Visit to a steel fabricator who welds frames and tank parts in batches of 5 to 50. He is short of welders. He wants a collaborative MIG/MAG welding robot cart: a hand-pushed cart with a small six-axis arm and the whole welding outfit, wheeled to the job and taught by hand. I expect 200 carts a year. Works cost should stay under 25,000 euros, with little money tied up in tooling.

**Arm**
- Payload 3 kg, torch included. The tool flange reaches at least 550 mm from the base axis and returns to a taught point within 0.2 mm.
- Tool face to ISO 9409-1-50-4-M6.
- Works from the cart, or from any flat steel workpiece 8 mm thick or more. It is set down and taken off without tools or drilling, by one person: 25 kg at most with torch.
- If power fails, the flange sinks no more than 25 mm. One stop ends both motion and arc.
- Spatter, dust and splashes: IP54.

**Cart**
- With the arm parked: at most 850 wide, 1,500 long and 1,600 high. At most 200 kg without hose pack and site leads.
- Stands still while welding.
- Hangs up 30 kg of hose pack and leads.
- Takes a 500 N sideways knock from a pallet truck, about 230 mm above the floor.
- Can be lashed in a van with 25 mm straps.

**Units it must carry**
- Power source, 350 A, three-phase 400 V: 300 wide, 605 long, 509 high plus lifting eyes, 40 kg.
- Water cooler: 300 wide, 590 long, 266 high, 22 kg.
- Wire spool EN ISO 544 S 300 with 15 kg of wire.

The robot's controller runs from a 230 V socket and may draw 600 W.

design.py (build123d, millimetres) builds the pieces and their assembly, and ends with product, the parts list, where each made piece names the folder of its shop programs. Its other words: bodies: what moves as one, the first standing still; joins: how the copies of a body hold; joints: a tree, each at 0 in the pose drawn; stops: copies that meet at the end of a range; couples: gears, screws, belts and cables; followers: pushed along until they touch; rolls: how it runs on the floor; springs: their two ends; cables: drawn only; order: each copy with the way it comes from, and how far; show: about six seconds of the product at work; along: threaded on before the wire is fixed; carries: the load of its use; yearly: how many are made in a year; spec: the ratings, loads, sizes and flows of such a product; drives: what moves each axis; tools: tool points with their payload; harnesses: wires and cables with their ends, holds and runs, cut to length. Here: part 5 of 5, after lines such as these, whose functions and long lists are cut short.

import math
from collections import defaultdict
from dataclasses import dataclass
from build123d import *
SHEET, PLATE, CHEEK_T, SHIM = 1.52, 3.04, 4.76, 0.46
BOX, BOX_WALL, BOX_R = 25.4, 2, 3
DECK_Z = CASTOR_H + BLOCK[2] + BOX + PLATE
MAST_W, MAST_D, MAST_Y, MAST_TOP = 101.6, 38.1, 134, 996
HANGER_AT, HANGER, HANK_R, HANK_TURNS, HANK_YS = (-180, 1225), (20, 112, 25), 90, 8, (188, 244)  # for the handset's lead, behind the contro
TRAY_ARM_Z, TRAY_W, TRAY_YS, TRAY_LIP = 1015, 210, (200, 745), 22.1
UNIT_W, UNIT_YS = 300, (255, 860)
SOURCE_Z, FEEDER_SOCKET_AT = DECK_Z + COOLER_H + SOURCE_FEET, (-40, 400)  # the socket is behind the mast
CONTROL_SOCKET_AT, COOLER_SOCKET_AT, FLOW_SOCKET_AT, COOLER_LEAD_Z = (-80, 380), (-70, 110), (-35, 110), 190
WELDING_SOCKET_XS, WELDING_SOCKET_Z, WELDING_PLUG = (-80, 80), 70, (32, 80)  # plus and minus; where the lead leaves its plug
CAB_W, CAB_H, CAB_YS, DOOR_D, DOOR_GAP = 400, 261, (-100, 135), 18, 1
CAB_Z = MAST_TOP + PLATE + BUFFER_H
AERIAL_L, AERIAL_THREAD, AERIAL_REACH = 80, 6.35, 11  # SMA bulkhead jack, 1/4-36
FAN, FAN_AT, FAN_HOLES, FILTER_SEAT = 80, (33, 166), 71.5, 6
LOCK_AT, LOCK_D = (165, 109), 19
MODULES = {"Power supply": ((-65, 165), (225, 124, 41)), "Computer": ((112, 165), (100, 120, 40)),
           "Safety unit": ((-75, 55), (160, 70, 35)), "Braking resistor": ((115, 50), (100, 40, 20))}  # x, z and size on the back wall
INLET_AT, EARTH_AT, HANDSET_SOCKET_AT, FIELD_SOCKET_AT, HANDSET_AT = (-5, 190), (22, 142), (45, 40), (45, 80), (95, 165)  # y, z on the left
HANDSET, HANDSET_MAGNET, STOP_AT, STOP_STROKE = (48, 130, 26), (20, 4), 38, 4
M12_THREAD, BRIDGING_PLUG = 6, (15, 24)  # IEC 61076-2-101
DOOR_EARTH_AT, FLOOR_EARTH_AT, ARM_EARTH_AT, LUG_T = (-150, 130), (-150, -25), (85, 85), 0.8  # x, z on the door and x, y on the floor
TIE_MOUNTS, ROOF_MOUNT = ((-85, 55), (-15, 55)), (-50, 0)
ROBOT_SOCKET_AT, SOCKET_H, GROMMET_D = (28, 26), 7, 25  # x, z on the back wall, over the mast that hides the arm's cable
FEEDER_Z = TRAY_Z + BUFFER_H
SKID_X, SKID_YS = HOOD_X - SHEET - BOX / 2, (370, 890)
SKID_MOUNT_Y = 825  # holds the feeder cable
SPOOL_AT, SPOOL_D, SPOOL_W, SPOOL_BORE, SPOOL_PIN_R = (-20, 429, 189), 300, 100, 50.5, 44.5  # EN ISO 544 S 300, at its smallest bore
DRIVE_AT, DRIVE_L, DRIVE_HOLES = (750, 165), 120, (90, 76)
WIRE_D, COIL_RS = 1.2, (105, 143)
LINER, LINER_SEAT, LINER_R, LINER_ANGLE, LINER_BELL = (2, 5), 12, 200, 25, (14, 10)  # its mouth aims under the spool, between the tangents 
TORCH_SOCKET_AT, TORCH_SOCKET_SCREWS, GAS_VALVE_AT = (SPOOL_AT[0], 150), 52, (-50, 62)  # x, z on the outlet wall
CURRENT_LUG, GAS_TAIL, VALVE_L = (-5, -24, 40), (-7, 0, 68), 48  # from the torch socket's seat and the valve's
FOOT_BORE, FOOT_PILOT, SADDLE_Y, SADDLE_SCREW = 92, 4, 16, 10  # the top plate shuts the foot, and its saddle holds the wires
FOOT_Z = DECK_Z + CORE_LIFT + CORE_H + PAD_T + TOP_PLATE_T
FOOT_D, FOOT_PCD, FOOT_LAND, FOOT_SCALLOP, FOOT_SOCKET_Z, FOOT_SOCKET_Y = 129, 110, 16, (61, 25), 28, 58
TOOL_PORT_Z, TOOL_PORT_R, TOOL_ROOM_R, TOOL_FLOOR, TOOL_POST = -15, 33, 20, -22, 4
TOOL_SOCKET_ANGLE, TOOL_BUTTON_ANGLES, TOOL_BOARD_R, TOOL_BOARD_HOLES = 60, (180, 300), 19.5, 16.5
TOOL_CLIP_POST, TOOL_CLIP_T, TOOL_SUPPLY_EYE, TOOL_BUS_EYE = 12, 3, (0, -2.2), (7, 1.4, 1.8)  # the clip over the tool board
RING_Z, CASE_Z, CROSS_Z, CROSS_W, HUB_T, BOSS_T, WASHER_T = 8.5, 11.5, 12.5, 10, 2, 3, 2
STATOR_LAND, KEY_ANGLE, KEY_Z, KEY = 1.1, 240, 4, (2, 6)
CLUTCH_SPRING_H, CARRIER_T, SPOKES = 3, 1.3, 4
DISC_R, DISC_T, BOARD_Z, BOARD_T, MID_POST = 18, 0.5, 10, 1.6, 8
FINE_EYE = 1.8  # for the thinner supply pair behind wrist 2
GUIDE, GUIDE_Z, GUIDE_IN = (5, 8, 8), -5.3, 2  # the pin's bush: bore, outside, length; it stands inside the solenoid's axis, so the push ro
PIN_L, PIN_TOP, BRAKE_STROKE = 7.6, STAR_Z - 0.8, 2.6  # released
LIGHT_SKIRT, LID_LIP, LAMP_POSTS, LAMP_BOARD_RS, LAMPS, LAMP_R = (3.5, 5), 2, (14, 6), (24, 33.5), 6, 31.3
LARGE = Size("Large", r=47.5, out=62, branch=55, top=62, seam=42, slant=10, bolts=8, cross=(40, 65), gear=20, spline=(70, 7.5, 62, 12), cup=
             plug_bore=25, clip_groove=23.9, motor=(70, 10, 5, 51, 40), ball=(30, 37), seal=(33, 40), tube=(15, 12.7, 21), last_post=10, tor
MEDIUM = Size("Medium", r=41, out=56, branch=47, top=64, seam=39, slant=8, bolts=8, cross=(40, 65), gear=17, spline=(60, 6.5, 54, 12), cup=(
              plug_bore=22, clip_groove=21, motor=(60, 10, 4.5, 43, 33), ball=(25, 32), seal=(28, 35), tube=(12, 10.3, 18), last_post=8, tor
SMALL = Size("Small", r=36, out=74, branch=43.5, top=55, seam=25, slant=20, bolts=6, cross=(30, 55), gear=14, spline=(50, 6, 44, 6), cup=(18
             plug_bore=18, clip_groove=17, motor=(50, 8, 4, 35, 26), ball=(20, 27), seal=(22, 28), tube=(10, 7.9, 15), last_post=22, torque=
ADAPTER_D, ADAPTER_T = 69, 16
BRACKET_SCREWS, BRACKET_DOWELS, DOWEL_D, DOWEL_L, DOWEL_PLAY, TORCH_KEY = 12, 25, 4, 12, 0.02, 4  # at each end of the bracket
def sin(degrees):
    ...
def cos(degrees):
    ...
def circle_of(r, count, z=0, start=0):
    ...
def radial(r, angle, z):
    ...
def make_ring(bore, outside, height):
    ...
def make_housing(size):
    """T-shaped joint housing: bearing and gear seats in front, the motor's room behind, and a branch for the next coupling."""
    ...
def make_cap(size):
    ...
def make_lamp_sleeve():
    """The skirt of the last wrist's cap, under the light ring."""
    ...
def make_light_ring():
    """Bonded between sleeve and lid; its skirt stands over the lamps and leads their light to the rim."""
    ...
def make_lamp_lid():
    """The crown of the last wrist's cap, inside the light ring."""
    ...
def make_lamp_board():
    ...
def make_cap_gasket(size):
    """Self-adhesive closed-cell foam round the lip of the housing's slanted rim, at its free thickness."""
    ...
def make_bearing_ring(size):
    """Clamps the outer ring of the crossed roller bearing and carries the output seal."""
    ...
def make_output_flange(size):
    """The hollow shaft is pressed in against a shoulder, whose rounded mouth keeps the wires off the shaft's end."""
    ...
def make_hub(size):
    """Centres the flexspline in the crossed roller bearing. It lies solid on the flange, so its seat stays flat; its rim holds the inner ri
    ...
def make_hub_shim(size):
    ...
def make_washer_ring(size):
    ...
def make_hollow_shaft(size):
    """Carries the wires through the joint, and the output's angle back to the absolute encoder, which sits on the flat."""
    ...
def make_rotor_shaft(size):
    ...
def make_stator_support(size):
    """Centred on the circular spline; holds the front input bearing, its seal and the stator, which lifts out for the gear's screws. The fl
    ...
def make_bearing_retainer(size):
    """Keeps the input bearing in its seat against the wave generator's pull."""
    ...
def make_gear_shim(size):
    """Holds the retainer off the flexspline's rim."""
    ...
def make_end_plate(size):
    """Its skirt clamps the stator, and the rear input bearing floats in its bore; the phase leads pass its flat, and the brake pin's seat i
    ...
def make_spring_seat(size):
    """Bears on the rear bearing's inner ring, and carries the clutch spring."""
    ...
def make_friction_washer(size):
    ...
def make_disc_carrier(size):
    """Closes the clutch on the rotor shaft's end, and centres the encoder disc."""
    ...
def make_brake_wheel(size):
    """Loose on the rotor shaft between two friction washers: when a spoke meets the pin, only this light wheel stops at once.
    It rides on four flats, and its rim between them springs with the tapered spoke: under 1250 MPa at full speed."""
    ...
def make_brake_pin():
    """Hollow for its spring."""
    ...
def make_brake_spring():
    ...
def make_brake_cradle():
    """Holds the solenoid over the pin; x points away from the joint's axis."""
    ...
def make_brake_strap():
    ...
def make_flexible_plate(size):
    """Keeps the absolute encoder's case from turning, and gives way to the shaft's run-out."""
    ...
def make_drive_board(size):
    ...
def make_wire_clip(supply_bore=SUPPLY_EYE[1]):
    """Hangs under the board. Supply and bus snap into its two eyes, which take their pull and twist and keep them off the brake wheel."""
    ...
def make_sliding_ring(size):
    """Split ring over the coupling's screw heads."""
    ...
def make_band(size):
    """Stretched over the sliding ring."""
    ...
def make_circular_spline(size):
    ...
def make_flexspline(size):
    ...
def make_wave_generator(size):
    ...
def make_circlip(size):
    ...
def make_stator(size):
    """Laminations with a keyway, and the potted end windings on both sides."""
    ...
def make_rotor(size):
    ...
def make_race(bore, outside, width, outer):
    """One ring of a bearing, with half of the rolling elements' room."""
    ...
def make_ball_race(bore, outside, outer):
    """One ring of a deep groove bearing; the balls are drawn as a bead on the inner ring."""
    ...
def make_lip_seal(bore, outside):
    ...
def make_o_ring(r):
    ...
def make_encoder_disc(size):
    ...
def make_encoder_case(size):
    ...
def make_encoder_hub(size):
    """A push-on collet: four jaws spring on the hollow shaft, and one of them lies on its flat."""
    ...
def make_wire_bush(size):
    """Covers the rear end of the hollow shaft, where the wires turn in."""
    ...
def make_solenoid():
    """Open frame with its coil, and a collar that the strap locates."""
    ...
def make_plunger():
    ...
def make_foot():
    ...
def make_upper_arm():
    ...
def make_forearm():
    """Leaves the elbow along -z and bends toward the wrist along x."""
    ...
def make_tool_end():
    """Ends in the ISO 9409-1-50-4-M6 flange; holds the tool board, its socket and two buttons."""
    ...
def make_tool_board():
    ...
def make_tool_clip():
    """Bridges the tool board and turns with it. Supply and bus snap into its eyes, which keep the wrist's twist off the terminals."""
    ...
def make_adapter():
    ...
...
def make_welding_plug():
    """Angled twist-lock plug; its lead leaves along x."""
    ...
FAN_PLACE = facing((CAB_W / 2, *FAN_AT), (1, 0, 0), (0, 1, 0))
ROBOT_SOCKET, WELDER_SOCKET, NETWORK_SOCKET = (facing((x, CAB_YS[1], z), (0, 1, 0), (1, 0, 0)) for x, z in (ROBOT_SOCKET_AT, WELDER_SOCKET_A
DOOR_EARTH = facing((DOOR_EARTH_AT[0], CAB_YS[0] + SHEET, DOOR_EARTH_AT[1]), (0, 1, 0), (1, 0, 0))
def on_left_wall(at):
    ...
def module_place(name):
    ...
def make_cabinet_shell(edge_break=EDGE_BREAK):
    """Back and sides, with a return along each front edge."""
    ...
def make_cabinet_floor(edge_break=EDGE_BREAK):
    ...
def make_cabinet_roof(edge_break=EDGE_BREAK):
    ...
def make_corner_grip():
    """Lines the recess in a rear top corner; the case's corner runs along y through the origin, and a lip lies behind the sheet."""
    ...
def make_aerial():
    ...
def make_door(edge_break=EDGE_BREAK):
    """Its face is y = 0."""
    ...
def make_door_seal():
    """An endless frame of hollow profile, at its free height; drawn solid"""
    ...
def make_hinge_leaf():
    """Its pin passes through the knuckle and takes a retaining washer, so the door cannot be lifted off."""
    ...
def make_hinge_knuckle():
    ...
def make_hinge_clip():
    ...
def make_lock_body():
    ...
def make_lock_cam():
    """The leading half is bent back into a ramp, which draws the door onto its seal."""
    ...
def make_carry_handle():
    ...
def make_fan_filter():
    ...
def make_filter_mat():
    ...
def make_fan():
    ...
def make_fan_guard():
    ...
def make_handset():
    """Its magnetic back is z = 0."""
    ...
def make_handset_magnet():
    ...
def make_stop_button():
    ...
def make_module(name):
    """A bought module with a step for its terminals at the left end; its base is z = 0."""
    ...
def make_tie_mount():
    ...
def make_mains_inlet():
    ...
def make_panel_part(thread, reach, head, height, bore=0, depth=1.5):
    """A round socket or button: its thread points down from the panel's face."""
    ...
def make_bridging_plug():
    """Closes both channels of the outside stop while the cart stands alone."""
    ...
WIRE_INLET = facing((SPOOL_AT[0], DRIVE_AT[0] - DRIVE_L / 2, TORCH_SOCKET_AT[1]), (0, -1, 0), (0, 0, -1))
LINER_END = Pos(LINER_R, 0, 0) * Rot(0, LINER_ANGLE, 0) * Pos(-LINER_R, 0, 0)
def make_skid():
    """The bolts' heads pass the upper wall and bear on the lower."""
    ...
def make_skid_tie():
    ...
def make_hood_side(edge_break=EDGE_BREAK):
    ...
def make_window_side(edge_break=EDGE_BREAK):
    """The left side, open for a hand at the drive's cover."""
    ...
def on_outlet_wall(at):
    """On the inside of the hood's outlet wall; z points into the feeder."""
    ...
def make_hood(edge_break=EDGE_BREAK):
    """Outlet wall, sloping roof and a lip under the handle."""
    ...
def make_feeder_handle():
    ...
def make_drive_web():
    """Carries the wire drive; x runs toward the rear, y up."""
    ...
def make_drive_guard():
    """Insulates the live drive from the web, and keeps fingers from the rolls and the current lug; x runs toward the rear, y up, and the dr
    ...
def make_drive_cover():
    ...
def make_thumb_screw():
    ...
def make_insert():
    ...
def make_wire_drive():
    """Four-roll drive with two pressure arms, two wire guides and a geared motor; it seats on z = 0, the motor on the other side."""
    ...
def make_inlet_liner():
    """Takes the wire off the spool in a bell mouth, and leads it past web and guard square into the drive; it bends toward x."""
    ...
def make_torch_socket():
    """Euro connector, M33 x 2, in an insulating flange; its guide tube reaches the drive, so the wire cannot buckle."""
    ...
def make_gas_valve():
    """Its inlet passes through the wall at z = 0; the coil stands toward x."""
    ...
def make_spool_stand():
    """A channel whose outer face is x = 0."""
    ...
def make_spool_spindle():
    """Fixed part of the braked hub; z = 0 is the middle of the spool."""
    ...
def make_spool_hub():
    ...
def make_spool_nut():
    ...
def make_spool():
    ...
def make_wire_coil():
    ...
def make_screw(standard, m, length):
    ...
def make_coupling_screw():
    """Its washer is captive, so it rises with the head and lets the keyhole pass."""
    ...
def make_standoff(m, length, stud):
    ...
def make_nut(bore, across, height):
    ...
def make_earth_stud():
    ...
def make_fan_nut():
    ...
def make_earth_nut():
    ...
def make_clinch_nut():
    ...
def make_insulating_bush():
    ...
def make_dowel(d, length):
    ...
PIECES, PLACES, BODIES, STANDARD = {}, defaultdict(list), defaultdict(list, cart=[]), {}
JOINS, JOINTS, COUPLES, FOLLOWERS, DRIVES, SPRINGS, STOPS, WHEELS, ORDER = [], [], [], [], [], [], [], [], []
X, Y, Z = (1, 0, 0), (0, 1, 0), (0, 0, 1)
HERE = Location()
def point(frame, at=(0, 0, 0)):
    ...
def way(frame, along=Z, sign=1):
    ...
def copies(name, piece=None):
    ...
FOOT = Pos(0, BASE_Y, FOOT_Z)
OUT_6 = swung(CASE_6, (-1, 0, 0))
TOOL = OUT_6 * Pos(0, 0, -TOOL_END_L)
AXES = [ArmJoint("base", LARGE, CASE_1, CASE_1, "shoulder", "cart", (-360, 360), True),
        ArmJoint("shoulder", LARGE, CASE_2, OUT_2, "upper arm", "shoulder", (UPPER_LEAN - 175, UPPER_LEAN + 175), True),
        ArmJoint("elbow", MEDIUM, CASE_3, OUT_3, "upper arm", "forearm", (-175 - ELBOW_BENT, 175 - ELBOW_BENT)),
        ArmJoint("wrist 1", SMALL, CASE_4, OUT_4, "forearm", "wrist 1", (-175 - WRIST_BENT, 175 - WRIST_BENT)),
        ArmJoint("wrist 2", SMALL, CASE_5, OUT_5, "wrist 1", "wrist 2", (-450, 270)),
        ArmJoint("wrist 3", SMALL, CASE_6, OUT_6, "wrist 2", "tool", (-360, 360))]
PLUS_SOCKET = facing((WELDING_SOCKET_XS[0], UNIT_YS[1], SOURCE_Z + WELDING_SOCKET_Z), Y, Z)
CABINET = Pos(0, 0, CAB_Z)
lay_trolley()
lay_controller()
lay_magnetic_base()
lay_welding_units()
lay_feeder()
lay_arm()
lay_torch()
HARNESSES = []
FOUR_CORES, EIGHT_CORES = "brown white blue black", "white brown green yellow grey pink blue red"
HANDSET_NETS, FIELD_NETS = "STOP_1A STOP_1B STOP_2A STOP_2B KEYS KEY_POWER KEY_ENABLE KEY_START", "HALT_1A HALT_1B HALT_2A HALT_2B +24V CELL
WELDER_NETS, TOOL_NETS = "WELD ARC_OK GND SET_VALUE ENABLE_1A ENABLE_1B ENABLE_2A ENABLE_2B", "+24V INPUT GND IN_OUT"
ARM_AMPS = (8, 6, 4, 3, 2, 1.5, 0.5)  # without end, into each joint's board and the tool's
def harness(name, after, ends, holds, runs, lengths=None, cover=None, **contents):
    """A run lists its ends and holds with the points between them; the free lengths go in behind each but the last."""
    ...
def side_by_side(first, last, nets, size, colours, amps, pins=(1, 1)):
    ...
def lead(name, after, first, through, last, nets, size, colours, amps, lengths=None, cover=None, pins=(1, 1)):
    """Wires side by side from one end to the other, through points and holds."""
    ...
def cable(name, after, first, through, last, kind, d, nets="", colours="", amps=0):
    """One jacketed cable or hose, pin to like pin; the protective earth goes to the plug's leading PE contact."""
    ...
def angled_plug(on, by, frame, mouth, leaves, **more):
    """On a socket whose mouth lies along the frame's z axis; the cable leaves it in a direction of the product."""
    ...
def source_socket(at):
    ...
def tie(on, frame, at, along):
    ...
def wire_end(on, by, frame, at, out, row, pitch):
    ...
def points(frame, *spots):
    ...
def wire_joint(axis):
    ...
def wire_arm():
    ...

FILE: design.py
def wire_controller():
    def terminals(name, along, pitch):
        w, _, t = MODULES[name][1]
        return wire_end(f"{name}-1", "ferrule", CABINET * module_place(name), (7 - w / 2, along, 0.6 * t), Z, Y, pitch)

    def front(name, x, y, by="ferrule"):
        return wire_end(f"{name}-1", by, CABINET * module_place(name), (x, y, MODULES[name][1][2]), Z, X, 4)

    def socket(copy, frame, poles=4, used=None):
        pins = {str(pin): point(CABINET * frame, at) for pin, at in enumerate(circle_of(3.5, poles, -12, 45), 1) if not used or pin in used}
        return {"on": copy, "by": "solder", "at": point(CABINET * frame, (0, 0, -12)), "out": way(frame, Z, -1), "pins": pins}

    inlet, stud, last = CABINET * on_left_wall(INLET_AT), CABINET * on_left_wall(EARTH_AT), "Tie mount-3"
    lead("Mains", last, wire_end("Mains inlet-1", "spade 4.8", inlet, (0, 10, -45), (0, 0, -1), Y, 8), points(inlet, (-25, 12, -75)), terminals("Power supply", 40, 7.5),
         "L N PE", "1 mm2", "brown blue green-yellow", 6, cover="sleeve")
    lead("Earth", last, wire_end("Mains inlet-1", "spade 4.8", inlet, (0, -16, -45), (0, 0, -1), Y, 8), points(inlet, (-22, -18, -70), (-35, -24, -30)),
         wire_end("Earth stud-1", "ring M4", stud, (0, 0, -SHEET - 1), Y, (0, 0, -1), 8), "PE", "1.5 mm2", "green-yellow", 0)
    lead("Door earth", "@door", wire_end("Earth stud-2", "ring M4", CABINET, (*FLOOR_EARTH_AT, SHEET + 1), (0, -1, 0), Z, 8), points(CABINET, (-150, -58, 20), (-135, -45, 65)),
         wire_end("Earth stud-3", "ring M4", CABINET * DOOR_EARTH, (0, 0, 1), Y, Z, 8), "PE", "1.5 mm2 flex", "green-yellow", 0)
    lead("Welder signals", last, wire_end("Safety unit-1", "ferrule", CABINET * module_place("Safety unit"), (-80, 18, 10), (-1, 0, 0), Y, 4), points(CABINET, (-182, 100, 72), (-180, 82, 45)),
         socket("Welder socket-1", WELDER_SOCKET, 12, range(1, 9)), WELDER_NETS, "0.25 mm2", EIGHT_CORES, 0.05)
    lead("Handset signals", last, front("Safety unit", -30, -4), points(CABINET, (-115, 62, 48), (-150, 46, 41)), socket("Handset socket-1", on_left_wall(HANDSET_SOCKET_AT), 8),
         HANDSET_NETS, "0.25 mm2", EIGHT_CORES, 0.1)
    lead("Field signals", last, front("Safety unit", -30, 20), points(CABINET, (-115, 62, 77), (-150, 46, 80)), socket("Field socket-1", on_left_wall(FIELD_SOCKET_AT), 12, range(1, 9)),
         FIELD_NETS, "0.25 mm2", EIGHT_CORES, 0.1)
    lead("Safety bus", last, front("Safety unit", 65, 20), points(CABINET, (0, 65, 90), (55, 70, 150)), terminals("Computer", 0, 5), "IO_H IO_L", "0.25 mm2", "yellow green", 0.05, cover="twisted")
    lead("Robot bus", last, terminals("Computer", -20, 5), points(CABINET, (55, 82, 125), (32, 90, 50)), socket("Robot socket-1", ROBOT_SOCKET, 5, (3, 4)),
         "CANH CANL", "0.25 mm2", "white blue", 0.05, cover="twisted", pins=(1, 3))
    lead("Arm earth", last, wire_end("Earth stud-4", "ring M4", CABINET, (*ARM_EARTH_AT, SHEET + 1), (-1, 0, 0), Z, 8), points(CABINET, (42, 88, 14)), socket("Robot socket-1", ROBOT_SOCKET, 5, (5,)),
         "PE", "1.5 mm2", "green-yellow", 0, pins=(1, 5))
    cable("Network lead", last, wire_end("Network socket-1", "M12 8", CABINET * NETWORK_SOCKET, (0, 0, -12), (0, 0, -1), X, 1), points(CABINET, (173, 45, 33), (145, 10, 75), (115, 45, 117)),
          front("Computer", 0, -44, "RJ45"), "Cat6", 5.5)
    ways = [points(CABINET, (178, -15, 246), (145, -10, 228), (127, 45, 212)),
            [point(CABINET, (-160, -18, 250)), "tie", *points(CABINET, (60, 8, 238), (97, 50, 210))]]
    for k, (seat, through, x) in enumerate(zip(PLACES["Aerial"], ways, (15, -15)), 1):
        ends = {"a": wire_end(f"Aerial-{k}", "SMA", seat, (0, 0, -AERIAL_REACH), (0, 0, -1), X, 1), "b": {**front("Computer", x, 44, "SMA"), "keyed": "either aerial may take either socket"}}
        holds = {"tie": tie("Tie mount-3", CABINET, (*ROOF_MOUNT, CAB_H - SHEET - 6.2), X)} if "tie" in through else {}
        harness(f"Aerial lead {k}", last, ends, holds, [["a", *through, "b"]], cables=[{"kind": "coax", "d": 2.8, "from": "a", "to": "b", "amps": 0}])
    ends = {"supply": terminals("Power supply", -35, 7.5), "safety": terminals("Safety unit", 0, 5), "computer": terminals("Computer", -45, 5), "resistor": terminals("Braking resistor", 0, 7.5),
            "robot": socket("Robot socket-1", ROBOT_SOCKET, 5, (1, 2)), "fan": wire_end("Fan-1", "lead", CABINET * FAN_PLACE, (0, -FAN / 2, -14), (0, -1, 0), X, 1.6)}
    holds = {f"tie {k}": tie(f"Tie mount-{k}", CABINET, (*at, SHEET + 9.5), X) for k, at in enumerate(TIE_MOUNTS, 1)}
    runs = [["supply", point(CABINET, (-160, 75, 95)), "safety"], ["safety", "tie 1", "tie 2"], ["tie 2", point(CABINET, (62, 60, 70)), "computer"],
            ["tie 2", "resistor"], ["tie 2", "robot"], ["tie 2", point(CABINET, (140, -10, 25)), "fan"]]
    wires = (side_by_side("supply", "safety", "+48V GND", "1.5 mm2", "red black", 10, (1, 9)) + side_by_side("safety", "computer", "+48V GND", "0.75 mm2", "red black", 0.7, (7, 1))
             + side_by_side("safety", "robot", "+48V GND", "1.5 mm2", "red black", ARM_AMPS[0]) + side_by_side("safety", "resistor", "+48V CHOPPER", "0.75 mm2", "white white", 3, (3, 1))
             + side_by_side("safety", "fan", "FAN GND", "0.25 mm2", "red black", 0.05, (5, 1)))
    harness("Cabinet", last, ends, holds, runs, wires=wires)
    ends = {"cabinet": {"on": "Robot socket-1", "by": "M12 power 5", "at": point(CABINET * ROBOT_SOCKET, (0, 0, SOCKET_H)), "out": Y, "exit": [0, 0, -1], "row": X},
            "foot": {"on": "Robot socket-2", "by": "M12 power 5", "at": point(FOOT, (0, FOOT_SOCKET_Y + SOCKET_H, FOOT_SOCKET_Z)), "out": Y, "row": X}}
    low = FOOT_Z + FOOT_SOCKET_Z
    down_the_mast = [[ROBOT_SOCKET_AT[0], MAST_Y + MAST_D / 2, MAST_TOP], [0, MAST_Y + 31, low + 50], [0, MAST_Y + 19, low + 14], [0, MAST_Y, low + 2]]
    cores = [["+48V", "1", "1", "red 1 mm2", ARM_AMPS[0]], ["GND", "2", "2", "black 1 mm2", ARM_AMPS[0]], ["CANH", "3", "3", "white 0.34 mm2", 0.05], ["CANL", "4", "4", "blue 0.34 mm2", 0.05],
             ["PE", "5", "5", "green-yellow 1 mm2", 0]]
    harness("Robot cable", "Robot socket-2", ends, {}, [["cabinet", *down_the_mast, "foot"]],
            cables=[{"kind": "3x1+2x0.34 screened hybrid cable with a twisted pair", "d": 7.8, "from": "cabinet", "to": "foot", "cores": cores}])


def wire_feeder():
    """From the power source along the left tray arm to the right skid. There the jacket ends: one pair goes on to the wire drive, the other to the gas valve."""
    x, level, feeder, inside = FEEDER_SOCKET_AT[0], TRAY_ARM_Z + BOX / 2, Pos(0, 0, FEEDER_Z), SKID_X - BOX / 2 - 7.8
    ends = {"source": angled_plug("Power source-1", "M12 power 4", source_socket(FEEDER_SOCKET_AT), SOCKET_H, Z, keyed="T-coded, where the arm's plugs are L-coded"),
            "jacket": {"on": "Skid-2", "by": "strip", "at": point(feeder, (inside, SKID_MOUNT_Y + 20, BOX / 2)), "along": Y},
            "motor": wire_end("Wire drive-1", "spade 6.3", feeder * Pos(30, *DRIVE_AT), (0, 30, 0), Y, X, 12),
            "valve": wire_end("Gas valve-1", "spade 4.8", feeder * on_outlet_wall(GAS_VALVE_AT), (39, 0, 22), X, Y, 10)}
    cores = [["FEED+", "1", "1", "red", 3.5], ["FEED-", "2", "2", "black", 3.5], ["GAS+", "3", "3", "yellow", 0.25], ["GAS-", "4", "4", "blue", 0.25]]
    wires = side_by_side("jacket", "motor", "FEED+ FEED-", "0.75 mm2", "red black", 3.5) + side_by_side("jacket", "valve", "GAS+ GAS-", "0.75 mm2", "yellow blue", 0.25, (3, 1))
    holds = {f"tie {k}": tie("Tray arm-1", HERE, (3.2 - MAST_W / 2, y, level), Y) for k, y in enumerate((320, 500, 680), 1)}
    holds["tie 4"] = tie("Tie mount-4", feeder, (inside, SKID_MOUNT_Y, BOX / 2), Y)
    runs = [["source", [x, UNIT_YS[0] - 25, level - 45], "tie 1", "tie 2", "tie 3", [5, TRAY_YS[1] + 15, level + 15], "tie 4", "jacket"],
            ["jacket", *points(feeder, (48, 866, 60), (34, 840, 150)), "motor"], ["jacket", point(feeder, (44, 890, 45)), "valve"]]
    harness("Feeder cable", "Spool nut-1", ends, holds, runs, wires=wires, cables=[{"kind": "4x0.75 cable", "d": 6.5, "from": "source", "to": "jacket", "cores": cores}])


def wire_units():
    """The leads from unit to unit."""
    handset, sensor = CABINET * on_left_wall(HANDSET_AT), TOOL * Pos(0, 0, -ADAPTER_T) * SENSOR_GLAND
    hank = [[HANGER_AT[0] - HANK_R * cos(turn), HANK_YS[0] + (HANK_YS[1] - HANK_YS[0]) * turn / 360 / HANK_TURNS, HANGER_AT[1] + 4 - HANK_R * (1 - sin(turn))] for turn in range(0, 360 * HANK_TURNS - 60, 30)]
    through = points(CABINET, (-222, 105, 50), (-250, 150, 40), (-268, 182, 75)) + hank + points(CABINET, (-240, 225, 20), (-255, 160, 20), (-240, 100, 36))
    cable("Handset lead", "Handset-1", wire_end("Handset-1", "lead", handset, (0, -HANDSET[1] / 2, 16), (0, -1, 0), X, 0.6), through,
          angled_plug("Handset socket-1", "M12 8", CABINET * on_left_wall(HANDSET_SOCKET_AT), 12, Y), "8x0.14 cable", 5.5, HANDSET_NETS, EIGHT_CORES, 0.1)
    cable("Control lead", "Power source-1", angled_plug("Welder socket-1", "M12 12", CABINET * WELDER_SOCKET, SOCKET_H, X),
          [[-105, 185, CAB_Z + 15], [-90, 222, CAB_Z - 50]], angled_plug("Power source-1", "M12 12", source_socket(CONTROL_SOCKET_AT), SOCKET_H, Z),
          "8x0.14 screened cable", 5.9, WELDER_NETS, EIGHT_CORES, 0.05)
    cable("Cooler lead", "Power source-1", wire_end("Cooler-1", "lead", HERE, (COOLER_SOCKET_AT[0], UNIT_YS[0] + 15, DECK_Z + COOLER_LEAD_Z), (0, -1, 0), X, 2.5), [],
          angled_plug("Power source-1", "M12 power 4", source_socket(COOLER_SOCKET_AT), SOCKET_H, (0, 0, -1), keyed="S-coded, for 630 V"), "3x1 600 V cable", 7, "L1 L2 PE", "brown black green-yellow", 1)
    cable("Flow lead", "Power source-1", wire_end("Cooler-1", "lead", HERE, (FLOW_SOCKET_AT[0], UNIT_YS[0] + 15, DECK_Z + COOLER_LEAD_Z), (0, -1, 0), X, 1.5), [],
          angled_plug("Power source-1", "M12 4", source_socket(FLOW_SOCKET_AT), SOCKET_H, (0, 0, -1), keyed="A-coded"), "2x0.34 cable", 4.5, "FLOW_A FLOW_B", "brown white", 0.05)
    socket, valve = (Pos(0, 0, FEEDER_Z) * on_outlet_wall(at) for at in (TORCH_SOCKET_AT, GAS_VALVE_AT))
    plug = {"on": "Welding plug-1", "by": "mould", "at": point(PLUS_SOCKET, (WELDING_PLUG[1], 0, WELDING_PLUG[0])), "out": Z}
    cable("Welding lead", "Feeder screw-1", plug, [[-70, 870, 850], [-25, 810, FEEDER_Z]], wire_end("Current bolt-1", "ring M8", socket, CURRENT_LUG, (0, -0.6, 0.8), (-1, 0, 0), 8),
          "H01N2-D 50 mm2 welding cable", 14.3, amps=270)  # 350 A at 60% duty; in free air the cable is rated 285 A without end
    cable("Gas hose", "Gas valve-1", wire_end("Gas valve-1", "fitting", valve, (0, 0, VALVE_L), Z, X, 8), points(valve, (8, 12, 95), (15, 35, 108), (19, 68, 106)),
          wire_end("Torch socket-1", "fitting", socket, GAS_TAIL, Z, X, 8), "PU hose 6x4", 6)
    cable("Sensor lead", "Teach pad-1", angled_plug("Tool socket-1", "M8 4", OUT_6 * radial(TOOL_PORT_R, TOOL_SOCKET_ANGLE, TOOL_PORT_Z), 4, way(TOOL, Z, -1)),
          points(sensor, (12, -16, 22)), wire_end("Shock sensor-1", "lead", sensor, (0, 0, 10), Z, X, 0.9), "4x0.14 cable", 3.5, TOOL_NETS, FOUR_CORES, 0.05)


def running_wire():
    """The welding wire, from the underside of the full coil into the liner's mouth."""
    feeder = Pos(0, 0, FEEDER_Z)
    mouth = feeder * WIRE_INLET * LINER_END * Pos(0, 0, LINER_BELL[1] / 2)
    reach = mouth.position - Vector(point(feeder, SPOOL_AT))
    leaves = feeder * Pos(*SPOOL_AT) * Rot(math.degrees(math.atan2(reach.Z, reach.Y) - math.acos(COIL_RS[1] / reach.length)), 0, 0)
    return {"d": WIRE_D, "finish": "copper", "through": [["cart", point(leaves, (0, COIL_RS[1] + WIRE_D / 2, 0)), way(leaves)], ["cart", point(mouth), way(leaves)]]}


for joint in AXES:
    wire_joint(joint)
wire_arm()
wire_controller()
wire_feeder()
wire_units()



def pose(angles, seconds, spool, **more):
    return {"move": {**{axis.name: angle for axis, angle in zip(AXES, angles)}, "spool": spool}, "seconds": seconds, **more}


def brakes(stroke):
    return {"move": {f"{axis.name} brake": stroke for axis in AXES}, "seconds": 0.2}


SEAM = [(-32, 34, 22, -71, -6, 53), (-12, 32, 23, -72, 3, 36), (8, 40, 14, -68, 13, 18), (25, 56, -8, -57, 20, 2)]
SHOW = [brakes(BRAKE_STROKE), brakes(0), pose((-10, 40, -35, -20, 0, 20), 0.9, 0), pose(SEAM[0], 0.8, 0),
        *[pose(angles, 0.9, 40 * k, steady=True) for k, angles in enumerate(SEAM[1:], 1)], pose((26, 57, -40, -30, 21, 1), 0.5, 120), pose((0,) * 6, 1, 120)]

if __name__ == "__main__":
    assembly = Compound(children=[
        *copies("Deck", make_deck()),  # Deck
        *copies("Cross beam", make_cross_beam()),  # Cross beam
        *copies("Stringer", make_stringer()),  # Stringer
        *copies("Doubler", make_doubler()),  # Doubler
        *copies("Mast cap", make_mast_cap()),  # Mast cap
        *copies("Castor block", make_castor_block()),  # Castor block
        *copies("Cross bar", make_cross_bar()),  # Cross bar
        *copies("Bar collar", make_bar_collar()),  # Bar collar
        *copies("Cheek", make_cheek()),  # Cheek
        *copies("Hoop rail", make_hoop_rail()),  # Hoop rail
        *copies("Upright", make_upright()),  # Upright
        *copies("Low rail", make_low_rail()),  # Low rail
        *copies("Mast", make_mast()),  # Mast
        *copies("Mast cover", make_mast_cover()),  # Mast cover
        *copies("Shelf arm", make_shelf_arm()),  # Shelf arm
        *copies("Post", make_post()),  # Post
        *copies("Shelf", make_shelf()),  # Shelf
        *copies("Back panel", make_back_panel()),  # Back panel
        *copies("Head plate", make_head_plate()),  # Head plate
        *copies("Tray arm", make_tray_arm()),  # Tray arm
        *copies("Cable hook", make_cable_hook()),  # Cable hook
        *copies("Feeder tray", make_feeder_tray()),  # Feeder tray
        *copies("Tray nut", make_clinch_nut()),  # Tray nut
        *copies("Feeder foot", make_feeder_foot()),  # Feeder foot
        *copies("Locking castor plate", make_castor_plate()),  # Locking castor plate
        *copies("Locking castor fork", make_locking_fork()),  # Locking castor fork
        *copies("Locking castor wheel", make_castor_wheel()),  # Locking castor wheel
        *copies("Castor pedal", make_castor_pedal()),  # Castor pedal
        *copies("Lead hanger", make_lead_hanger()),  # Lead hanger
        *copies("Cooler", make_cooler()),  # Cooler

        *copies("Power source", make_power_source()),  # Power source
        *copies("Link plate", make_link_plate()),  # Link plate
        *copies("Welding plug", make_welding_plug()),  # Welding plug
        *copies("Skid tie", make_skid_tie()),  # Skid tie
        *copies("Skid", make_skid()),  # Skid
        *copies("Spool stand", make_spool_stand()),  # Spool stand
        *copies("Hood side", make_hood_side()),  # Hood side
        *copies("Window side", make_window_side()),  # Window side
        *copies("Hood", make_hood()),  # Hood
        *copies("Feeder handle", make_feeder_handle()),  # Feeder handle
        *copies("Drive web", make_drive_web()),  # Drive web
        *copies("Drive guard", make_drive_guard()),  # Drive guard
        *copies("Drive cover", make_drive_cover()),  # Drive cover
        *copies("Cover insert", make_insert()),  # Cover insert
        *copies("Cover screw", make_thumb_screw()),  # Cover screw
        *copies("Wire drive", make_wire_drive()),  # Wire drive
        *copies("Inlet liner", make_inlet_liner()),  # Inlet liner
        *copies("Spool spindle", make_spool_spindle()),  # Spool spindle
        *copies("Spool hub", make_spool_hub()),  # Spool hub
        *copies("Spool nut", make_spool_nut()),  # Spool nut
        *copies("Spool", make_spool()),  # Spool
        *copies("Tie mount", make_tie_mount()),  # Tie mount
        *copies("Round plug", make_round_plug()),  # Round plug
        *copies("Square plug", make_square_plug()),  # Square plug
        *copies("Grommet", make_grommet()),  # Grommet
        *copies("Earth stud", make_earth_stud()),  # Earth stud
        *copies("Toothed washer", make_ring(4.3, 8, 0.5)),  # Toothed washer
        *copies("Earth nut", make_earth_nut()),  # Earth nut
        *copies("Welding wire", make_wire_coil()),  # Welding wire
        *copies("Rubber foot", make_buffer()),  # Rubber foot
        *copies("Torch socket", make_torch_socket()),  # Torch socket
        *copies("Gas valve", make_gas_valve()),  # Gas valve
        *copies("Cabinet shell", make_cabinet_shell()),  # Cabinet shell
        *copies("Cabinet floor", make_cabinet_floor()),  # Cabinet floor
        *copies("Cabinet roof", make_cabinet_roof()),  # Cabinet roof
        *copies("Door", make_door()),  # Door
        *copies("Door seal", make_door_seal()),  # Door seal
        *copies("Hinge leaf", make_hinge_leaf()),  # Hinge leaf
        *copies("Hinge knuckle", make_hinge_knuckle()),  # Hinge knuckle
        *copies("Hinge clip", make_hinge_clip()),  # Hinge clip
        *copies("Aerial", make_aerial()),  # Aerial
        *copies("Aerial nut", make_nut(AERIAL_THREAD, 8, 2)),  # Aerial nut
        *copies("Corner grip", make_corner_grip()),  # Corner grip
        *copies("Lock body", make_lock_body()),  # Lock body
        *copies("Lock cam", make_lock_cam()),  # Lock cam
        *copies("Carry handle", make_carry_handle()),  # Carry handle
        *copies("Fan filter", make_fan_filter()),  # Fan filter
        *copies("Filter mat", make_filter_mat()),  # Filter mat
        *copies("Fan", make_fan()),  # Fan
        *copies("Finger guard", make_fan_guard()),  # Finger guard
        *copies("Handset", make_handset()),  # Handset
        *copies("Handset magnet", make_handset_magnet()),  # Handset magnet
        *copies("Stop button", make_stop_button()),  # Stop button
        *copies("Welder socket", make_panel_part(16, 12, 20, SOCKET_H, 10)),  # Welder socket
        *copies("Network socket", make_panel_part(16, 12, 20, SOCKET_H, 10)),  # Network socket
        *copies("Field socket", make_panel_part(16, 12, 20, SOCKET_H, 12, M12_THREAD + 2)),  # Field socket
        *copies("Bridging plug", make_bridging_plug()),  # Bridging plug
        *copies("Mains inlet", make_mains_inlet()),  # Mains inlet
        *copies("Lock nut", make_nut(LOCK_D, 22, 3)),  # Lock nut
        *copies("Power supply", make_module("Power supply")),  # Power supply
        *copies("Computer", make_module("Computer")),  # Computer
        *copies("Safety unit", make_module("Safety unit")),  # Safety unit
        *copies("Braking resistor", make_module("Braking resistor")),  # Braking resistor
        *copies("Robot socket", make_panel_part(16, 12, 20, SOCKET_H, 11)),  # Robot socket
        *copies("Handset socket", make_panel_part(16, 12, 20, 12, 10)),  # Handset socket
        *copies("Panel nut M16", make_nut(16, 19, 3)),  # Panel nut M16
        *copies("Magnet block", make_magnet_block()),  # Magnet block
        *copies("Magnet", make_magnet()),  # Magnet
        *copies("Magnet cover", make_magnet_cover()),  # Magnet cover
        *copies("Magnet handle", make_magnet_handle()),  # Magnet handle
        *copies("Insulating pad", make_insulating_pad()),  # Insulating pad
        *copies("Top plate", make_top_plate()),  # Top plate
        *copies("Insulating bush", make_insulating_bush()),  # Insulating bush
        *copies("Insulating cap", make_screw_cap()),  # Insulating cap
        *copies("Tie saddle", make_tie_saddle()),  # Tie saddle
        *copies("Foot O-ring", make_o_ring(FOOT_BORE / 2)),  # Foot O-ring
        *copies("Foot", make_foot()),  # Foot
        *copies("Upper arm", make_upper_arm()),  # Upper arm
        *copies("Forearm", make_forearm()),  # Forearm
        *copies("Tool end", make_tool_end()),  # Tool end
        *copies("Tool board", make_tool_board()),  # Tool board
        *copies("Tool clip", make_tool_clip()),  # Tool clip
        *copies("Lamp board", make_lamp_board()),  # Lamp board
        *copies("Lamp sleeve", make_lamp_sleeve()),  # Lamp sleeve
        *copies("Light ring", make_light_ring()),  # Light ring
        *copies("Lamp lid", make_lamp_lid()),  # Lamp lid
        *copies("Large housing", make_housing(LARGE)),  # Large housing
        *copies("Large cap", make_cap(LARGE)),  # Large cap
        *copies("Large bearing ring", make_bearing_ring(LARGE)),  # Large bearing ring
        *copies("Large output flange", make_output_flange(LARGE)),  # Large output flange
        *copies("Large hub", make_hub(LARGE)),  # Large hub
        *copies("Large hub shim", make_hub_shim(LARGE)),  # Large hub shim
        *copies("Large washer ring", make_washer_ring(LARGE)),  # Large washer ring
        *copies("Large hollow shaft", make_hollow_shaft(LARGE)),  # Large hollow shaft
        *copies("Large flexspline", make_flexspline(LARGE)),  # Large flexspline
        *copies("Large circular spline", make_circular_spline(LARGE)),  # Large circular spline
        *copies("Large wave generator", make_wave_generator(LARGE)),  # Large wave generator
        *copies("Large stator support", make_stator_support(LARGE)),  # Large stator support
        *copies("Large rotor shaft", make_rotor_shaft(LARGE)),  # Large rotor shaft
        *copies("Large bearing retainer", make_bearing_retainer(LARGE)),  # Large bearing retainer
        *copies("Large gear shim", make_gear_shim(LARGE)),  # Large gear shim
        *copies("Large circlip", make_circlip(LARGE)),  # Large circlip
        *copies("Large cap gasket", make_cap_gasket(LARGE)),  # Large cap gasket
        *copies("Large rotor", make_rotor(LARGE)),  # Large rotor
        *copies("Large stator", make_stator(LARGE)),  # Large stator
        *copies("Large end plate", make_end_plate(LARGE)),  # Large end plate
        *copies("Large brake wheel", make_brake_wheel(LARGE)),  # Large brake wheel
        *copies("Large spring seat", make_spring_seat(LARGE)),  # Large spring seat
        *copies("Large clutch spring", make_ring(LARGE.ball[0], 2 * LARGE.clutch_r, CLUTCH_SPRING_H)),  # Large clutch spring
        *copies("Large friction washer", make_friction_washer(LARGE)),  # Large friction washer
        *copies("Large disc carrier", make_disc_carrier(LARGE)),  # Large disc carrier
        *copies("Large encoder disc", make_encoder_disc(LARGE)),  # Large encoder disc
        *copies("Large drive board", make_drive_board(LARGE)),  # Large drive board
        *copies("Large encoder hub", make_encoder_hub(LARGE)),  # Large encoder hub
        *copies("Large flexible plate", make_flexible_plate(LARGE)),  # Large flexible plate
        *copies("Large sliding ring", make_sliding_ring(LARGE)),  # Large sliding ring
        *copies("Large band", make_band(LARGE)),  # Large band
        *copies("Large O-ring", make_o_ring(LARGE.pilot_r)),  # Large O-ring
        *copies("Large absolute encoder", make_encoder_case(LARGE)),  # Large absolute encoder
        *copies("Large output bearing outer ring", make_race(*LARGE.cross, CROSS_W, outer=True)),  # Large output bearing outer ring
        *copies("Large output bearing inner ring", make_race(*LARGE.cross, CROSS_W, outer=False)),  # Large output bearing inner ring
        *copies("Large input bearing outer ring", make_ball_race(*LARGE.ball, outer=True)),  # Large input bearing outer ring
        *copies("Large input bearing inner ring", make_ball_race(*LARGE.ball, outer=False)),  # Large input bearing inner ring
        *copies("Large shaft seal", make_lip_seal(*LARGE.tube[::2])),  # Large shaft seal
        *copies("Large wire bush", make_wire_bush(LARGE)),  # Large wire bush
        *copies("Large output seal", make_lip_seal(2 * LARGE.land_r, 2 * LARGE.land_r + 7)),  # Large output seal
        *copies("Large input seal", make_lip_seal(*LARGE.seal)),  # Large input seal
        *copies("Large cap standoff", make_standoff(2.5, LARGE.last_post, 6)),  # Large cap standoff
        *copies("Medium housing", make_housing(MEDIUM)),  # Medium housing
        *copies("Medium cap", make_cap(MEDIUM)),  # Medium cap
        *copies("Medium bearing ring", make_bearing_ring(MEDIUM)),  # Medium bearing ring
        *copies("Medium output flange", make_output_flange(MEDIUM)),  # Medium output flange
        *copies("Medium hub", make_hub(MEDIUM)),  # Medium hub
        *copies("Medium hub shim", make_hub_shim(MEDIUM)),  # Medium hub shim
        *copies("Medium washer ring", make_washer_ring(MEDIUM)),  # Medium washer ring
        *copies("Medium hollow shaft", make_hollow_shaft(MEDIUM)),  # Medium hollow shaft
        *copies("Medium flexspline", make_flexspline(MEDIUM)),  # Medium flexspline
        *copies("Medium circular spline", make_circular_spline(MEDIUM)),  # Medium circular spline
        *copies("Medium wave generator", make_wave_generator(MEDIUM)),  # Medium wave generator
        *copies("Medium stator support", make_stator_support(MEDIUM)),  # Medium stator support
        *copies("Medium rotor shaft", make_rotor_shaft(MEDIUM)),  # Medium rotor shaft
        *copies("Medium bearing retainer", make_bearing_retainer(MEDIUM)),  # Medium bearing retainer
        *copies("Medium gear shim", make_gear_shim(MEDIUM)),  # Medium gear shim
        *copies("Medium circlip", make_circlip(MEDIUM)),  # Medium circlip
        *copies("Medium cap gasket", make_cap_gasket(MEDIUM)),  # Medium cap gasket
        *copies("Medium rotor", make_rotor(MEDIUM)),  # Medium rotor
        *copies("Medium stator", make_stator(MEDIUM)),  # Medium stator
        *copies("Medium end plate", make_end_plate(MEDIUM)),  # Medium end plate
        *copies("Medium brake wheel", make_brake_wheel(MEDIUM)),  # Medium brake wheel
        *copies("Medium spring seat", make_spring_seat(MEDIUM)),  # Medium spring seat
        *copies("Medium clutch spring", make_ring(MEDIUM.ball[0], 2 * MEDIUM.clutch_r, CLUTCH_SPRING_H)),  # Medium clutch spring
        *copies("Medium friction washer", make_friction_washer(MEDIUM)),  # Medium friction washer
        *copies("Medium disc carrier", make_disc_carrier(MEDIUM)),  # Medium disc carrier
        *copies("Medium encoder disc", make_encoder_disc(MEDIUM)),  # Medium encoder disc
        *copies("Medium drive board", make_drive_board(MEDIUM)),  # Medium drive board
        *copies("Medium encoder hub", make_encoder_hub(MEDIUM)),  # Medium encoder hub
        *copies("Medium flexible plate", make_flexible_plate(MEDIUM)),  # Medium flexible plate
        *copies("Medium sliding ring", make_sliding_ring(MEDIUM)),  # Medium sliding ring
        *copies("Medium band", make_band(MEDIUM)),  # Medium band
        *copies("Medium O-ring", make_o_ring(MEDIUM.pilot_r)),  # Medium O-ring
        *copies("Medium absolute encoder", make_encoder_case(MEDIUM)),  # Medium absolute encoder
        *copies("Medium output bearing outer ring", make_race(*MEDIUM.cross, CROSS_W, outer=True)),  # Medium output bearing outer ring
        *copies("Medium output bearing inner ring", make_race(*MEDIUM.cross, CROSS_W, outer=False)),  # Medium output bearing inner ring
        *copies("Medium input bearing outer ring", make_ball_race(*MEDIUM.ball, outer=True)),  # Medium input bearing outer ring
        *copies("Medium input bearing inner ring", make_ball_race(*MEDIUM.ball, outer=False)),  # Medium input bearing inner ring
        *copies("Medium shaft seal", make_lip_seal(*MEDIUM.tube[::2])),  # Medium shaft seal
        *copies("Medium wire bush", make_wire_bush(MEDIUM)),  # Medium wire bush
        *copies("Medium output seal", make_lip_seal(2 * MEDIUM.land_r, 2 * MEDIUM.land_r + 7)),  # Medium output seal
        *copies("Medium input seal", make_lip_seal(*MEDIUM.seal)),  # Medium input seal
        *copies("Medium cap standoff", make_standoff(2.5, MEDIUM.last_post, 6)),  # Medium cap standoff
        *copies("Small housing", make_housing(SMALL)),  # Small housing
        *copies("Small cap", make_cap(SMALL)),  # Small cap
        *copies("Small bearing ring", make_bearing_ring(SMALL)),  # Small bearing ring
        *copies("Small output flange", make_output_flange(SMALL)),  # Small output flange
        *copies("Small hub", make_hub(SMALL)),  # Small hub
        *copies("Small hub shim", make_hub_shim(SMALL)),  # Small hub shim
        *copies("Small washer ring", make_washer_ring(SMALL)),  # Small washer ring
        *copies("Small hollow shaft", make_hollow_shaft(SMALL)),  # Small hollow shaft
        *copies("Small flexspline", make_flexspline(SMALL)),  # Small flexspline
        *copies("Small circular spline", make_circular_spline(SMALL)),  # Small circular spline
        *copies("Small wave generator", make_wave_generator(SMALL)),  # Small wave generator
        *copies("Small stator support", make_stator_support(SMALL)),  # Small stator support
        *copies("Small rotor shaft", make_rotor_shaft(SMALL)),  # Small rotor shaft
        *copies("Small bearing retainer", make_bearing_retainer(SMALL)),  # Small bearing retainer
        *copies("Small gear shim", make_gear_shim(SMALL)),  # Small gear shim
        *copies("Small circlip", make_circlip(SMALL)),  # Small circlip
        *copies("Small cap gasket", make_cap_gasket(SMALL)),  # Small cap gasket
        *copies("Small rotor", make_rotor(SMALL)),  # Small rotor
        *copies("Small stator", make_stator(SMALL)),  # Small stator
        *copies("Small end plate", make_end_plate(SMALL)),  # Small end plate
        *copies("Small brake wheel", make_brake_wheel(SMALL)),  # Small brake wheel
        *copies("Small spring seat", make_spring_seat(SMALL)),  # Small spring seat
        *copies("Small clutch spring", make_ring(SMALL.ball[0], 2 * SMALL.clutch_r, CLUTCH_SPRING_H)),  # Small clutch spring
        *copies("Small friction washer", make_friction_washer(SMALL)),  # Small friction washer
        *copies("Small disc carrier", make_disc_carrier(SMALL)),  # Small disc carrier
        *copies("Small encoder disc", make_encoder_disc(SMALL)),  # Small encoder disc
        *copies("Small drive board", make_drive_board(SMALL)),  # Small drive board
        *copies("Small encoder hub", make_encoder_hub(SMALL)),  # Small encoder hub
        *copies("Small flexible plate", make_flexible_plate(SMALL)),  # Small flexible plate
        *copies("Small sliding ring", make_sliding_ring(SMALL)),  # Small sliding ring
        *copies("Small band", make_band(SMALL)),  # Small band
        *copies("Small O-ring", make_o_ring(SMALL.pilot_r)),  # Small O-ring
        *copies("Small absolute encoder", make_encoder_case(SMALL)),  # Small absolute encoder
        *copies("Small output bearing outer ring", make_race(*SMALL.cross, CROSS_W, outer=True)),  # Small output bearing outer ring
        *copies("Small output bearing inner ring", make_race(*SMALL.cross, CROSS_W, outer=False)),  # Small output bearing inner ring
        *copies("Small input bearing outer ring", make_ball_race(*SMALL.ball, outer=True)),  # Small input bearing outer ring
        *copies("Small input bearing inner ring", make_ball_race(*SMALL.ball, outer=False)),  # Small input bearing inner ring
        *copies("Small shaft seal", make_lip_seal(*SMALL.tube[::2])),  # Small shaft seal
        *copies("Small wire bush", make_wire_bush(SMALL)),  # Small wire bush
        *copies("Small output seal", make_lip_seal(2 * SMALL.land_r, 2 * SMALL.land_r + 7)),  # Small output seal
        *copies("Small input seal", make_lip_seal(*SMALL.seal)),  # Small input seal
        *copies("Small cap standoff", make_standoff(2.5, SMALL.last_post, 6)),  # Small cap standoff
        *copies("Brake spring", make_brake_spring()),  # Brake spring
        *copies("Brake pin", make_brake_pin()),  # Brake pin
        *copies("Brake pin bush", make_ring(*GUIDE)),  # Brake pin bush
        *copies("Stator key", make_dowel(*KEY)),  # Stator key
        *copies("Brake cradle", make_brake_cradle()),  # Brake cradle
        *copies("Wire clip", make_wire_clip()),  # Wire clip
        *copies("Fine wire clip", make_wire_clip(FINE_EYE)),  # Fine wire clip
        *copies("Clip screw", make_screw("ISO7045", 2, 6)),  # Clip screw
        *copies("Brake strap", make_brake_strap()),  # Brake strap
        *copies("Brake solenoid", make_solenoid()),  # Brake solenoid
        *copies("Brake plunger", make_plunger()),  # Brake plunger
        *copies("Board standoff", make_standoff(2.5, BOARD_Z, 10)),  # Board standoff
        *copies("Plate standoff", make_standoff(2.5, MID_POST, 6)),  # Plate standoff
        *copies("Tool board standoff", make_standoff(2, TOOL_POST, 2)),  # Tool board standoff
        *copies("Tool clip standoff", make_standoff(2, TOOL_CLIP_POST, 4)),  # Tool clip standoff
        *copies("Lamp standoff", make_standoff(2.5, LAMP_POSTS[0], 6)),  # Lamp standoff
        *copies("Lid standoff", make_standoff(2.5, LAMP_POSTS[1], 6)),  # Lid standoff
        *copies("Tool socket", make_panel_part(8, 10, 10, 4, 5)),  # Tool socket
        *copies("Guiding button", make_panel_part(8, 10, 10, 3.5)),  # Guiding button
        *copies("Dowel", make_dowel(6, DOWEL_L)),  # Dowel
        *copies("Torch dowel", make_dowel(DOWEL_D, DOWEL_L)),  # Torch dowel
        *copies("Adapter", make_adapter()),  # Adapter
        *copies("Shock sensor", make_shock_sensor()),  # Shock sensor
        *copies("Teach pad", make_teach_pad()),  # Teach pad
        *copies("Torch bracket", make_torch_bracket()),  # Torch bracket
        *copies("Clamp saddle", make_clamp_saddle()),  # Clamp saddle
        *copies("Clamp cap", make_clamp_cap()),  # Clamp cap
        *copies("Torch body", make_torch_body()),  # Torch body
        *copies("Torch neck", make_torch_neck()),  # Torch neck
        *copies("Gas nozzle", make_nozzle()),  # Gas nozzle
        *copies("Castor bolt"),  # Castor bolt
        *copies("Cooler bolt"),  # Cooler bolt
        *copies("Link screw"),  # Link screw
        *copies("Buffer screw"),  # Buffer screw
        *copies("Current bolt"),  # Current bolt
        *copies("Drive screw", make_screw("ISO4762", 6, 16)),  # Drive screw
        *copies("Hub screw"),  # Hub screw
        *copies("Feeder screw"),  # Feeder screw
        *copies("Cabinet screw"),  # Cabinet screw
        *copies("Fan screw"),  # Fan screw
        *copies("Filter screw"),  # Filter screw
        *copies("Fan nut", make_fan_nut()),  # Fan nut
        *copies("Frame screw"),  # Frame screw
        *copies("Module screw"),  # Module screw
        *copies("Magnet screw"),  # Magnet screw
        *copies("Base screw"),  # Base screw
        *copies("Bearing ring screw"),  # Bearing ring screw
        *copies("Gear screw"),  # Gear screw
        *copies("Flexspline screw M5"),  # Flexspline screw M5
        *copies("Flexspline screw M4"),  # Flexspline screw M4
        *copies("Disc screw"),  # Disc screw
        *copies("Strap screw"),  # Strap screw
        *copies("Encoder screw"),  # Encoder screw
        *copies("Coupling screw", make_coupling_screw()),  # Coupling screw
        *copies("Positioning pin"),  # Positioning pin
        *copies("Cap screw"),  # Cap screw
        *copies("Adapter screw"),  # Adapter screw
        *copies("Sensor screw"),  # Sensor screw
        *copies("Pad screw"),  # Pad screw
        *copies("Bracket screw"),  # Bracket screw
        *copies("Saddle screw"),  # Saddle screw
        *copies("Clamp screw"),  # Clamp screw
    ])

product = {
    "name": "Collaborative welding robot cart",
    "yearly": 200,
    "pieces": PIECES,
    "bodies": BODIES,
    "joins": JOINS,
    "joints": JOINTS,
    "stops": STOPS,
    "couples": COUPLES,
    "followers": FOLLOWERS,
    "springs": SPRINGS,
    "drives": DRIVES,
    "tools": [{"on": "Tool end-1", "at": point(TOOL), "payload_kg": 3}],  # the torch set's 2.35 kg is part of these 3 kg, not carried beside them
    "rolls": {"along": [0, 1, 0], "wheels": WHEELS},
    "carries": [{"on": [f"Cable hook-{k}" for k in (1, 2, 3)], "newtons": 300}],  # the coiled hose pack and leads
    "order": ORDER,
    "harnesses": HARNESSES,
    "cables": [running_wire()],
    "show": SHOW,
    # The mass is an estimate, without the leads that are plugged in on site. Volts and watts are the controller's; the power source has its own supply
    "spec": {"grams": 170000, "volts": 230, "watts": 600, "mates": [["Tool end-1", "PCD 50"]]},
}
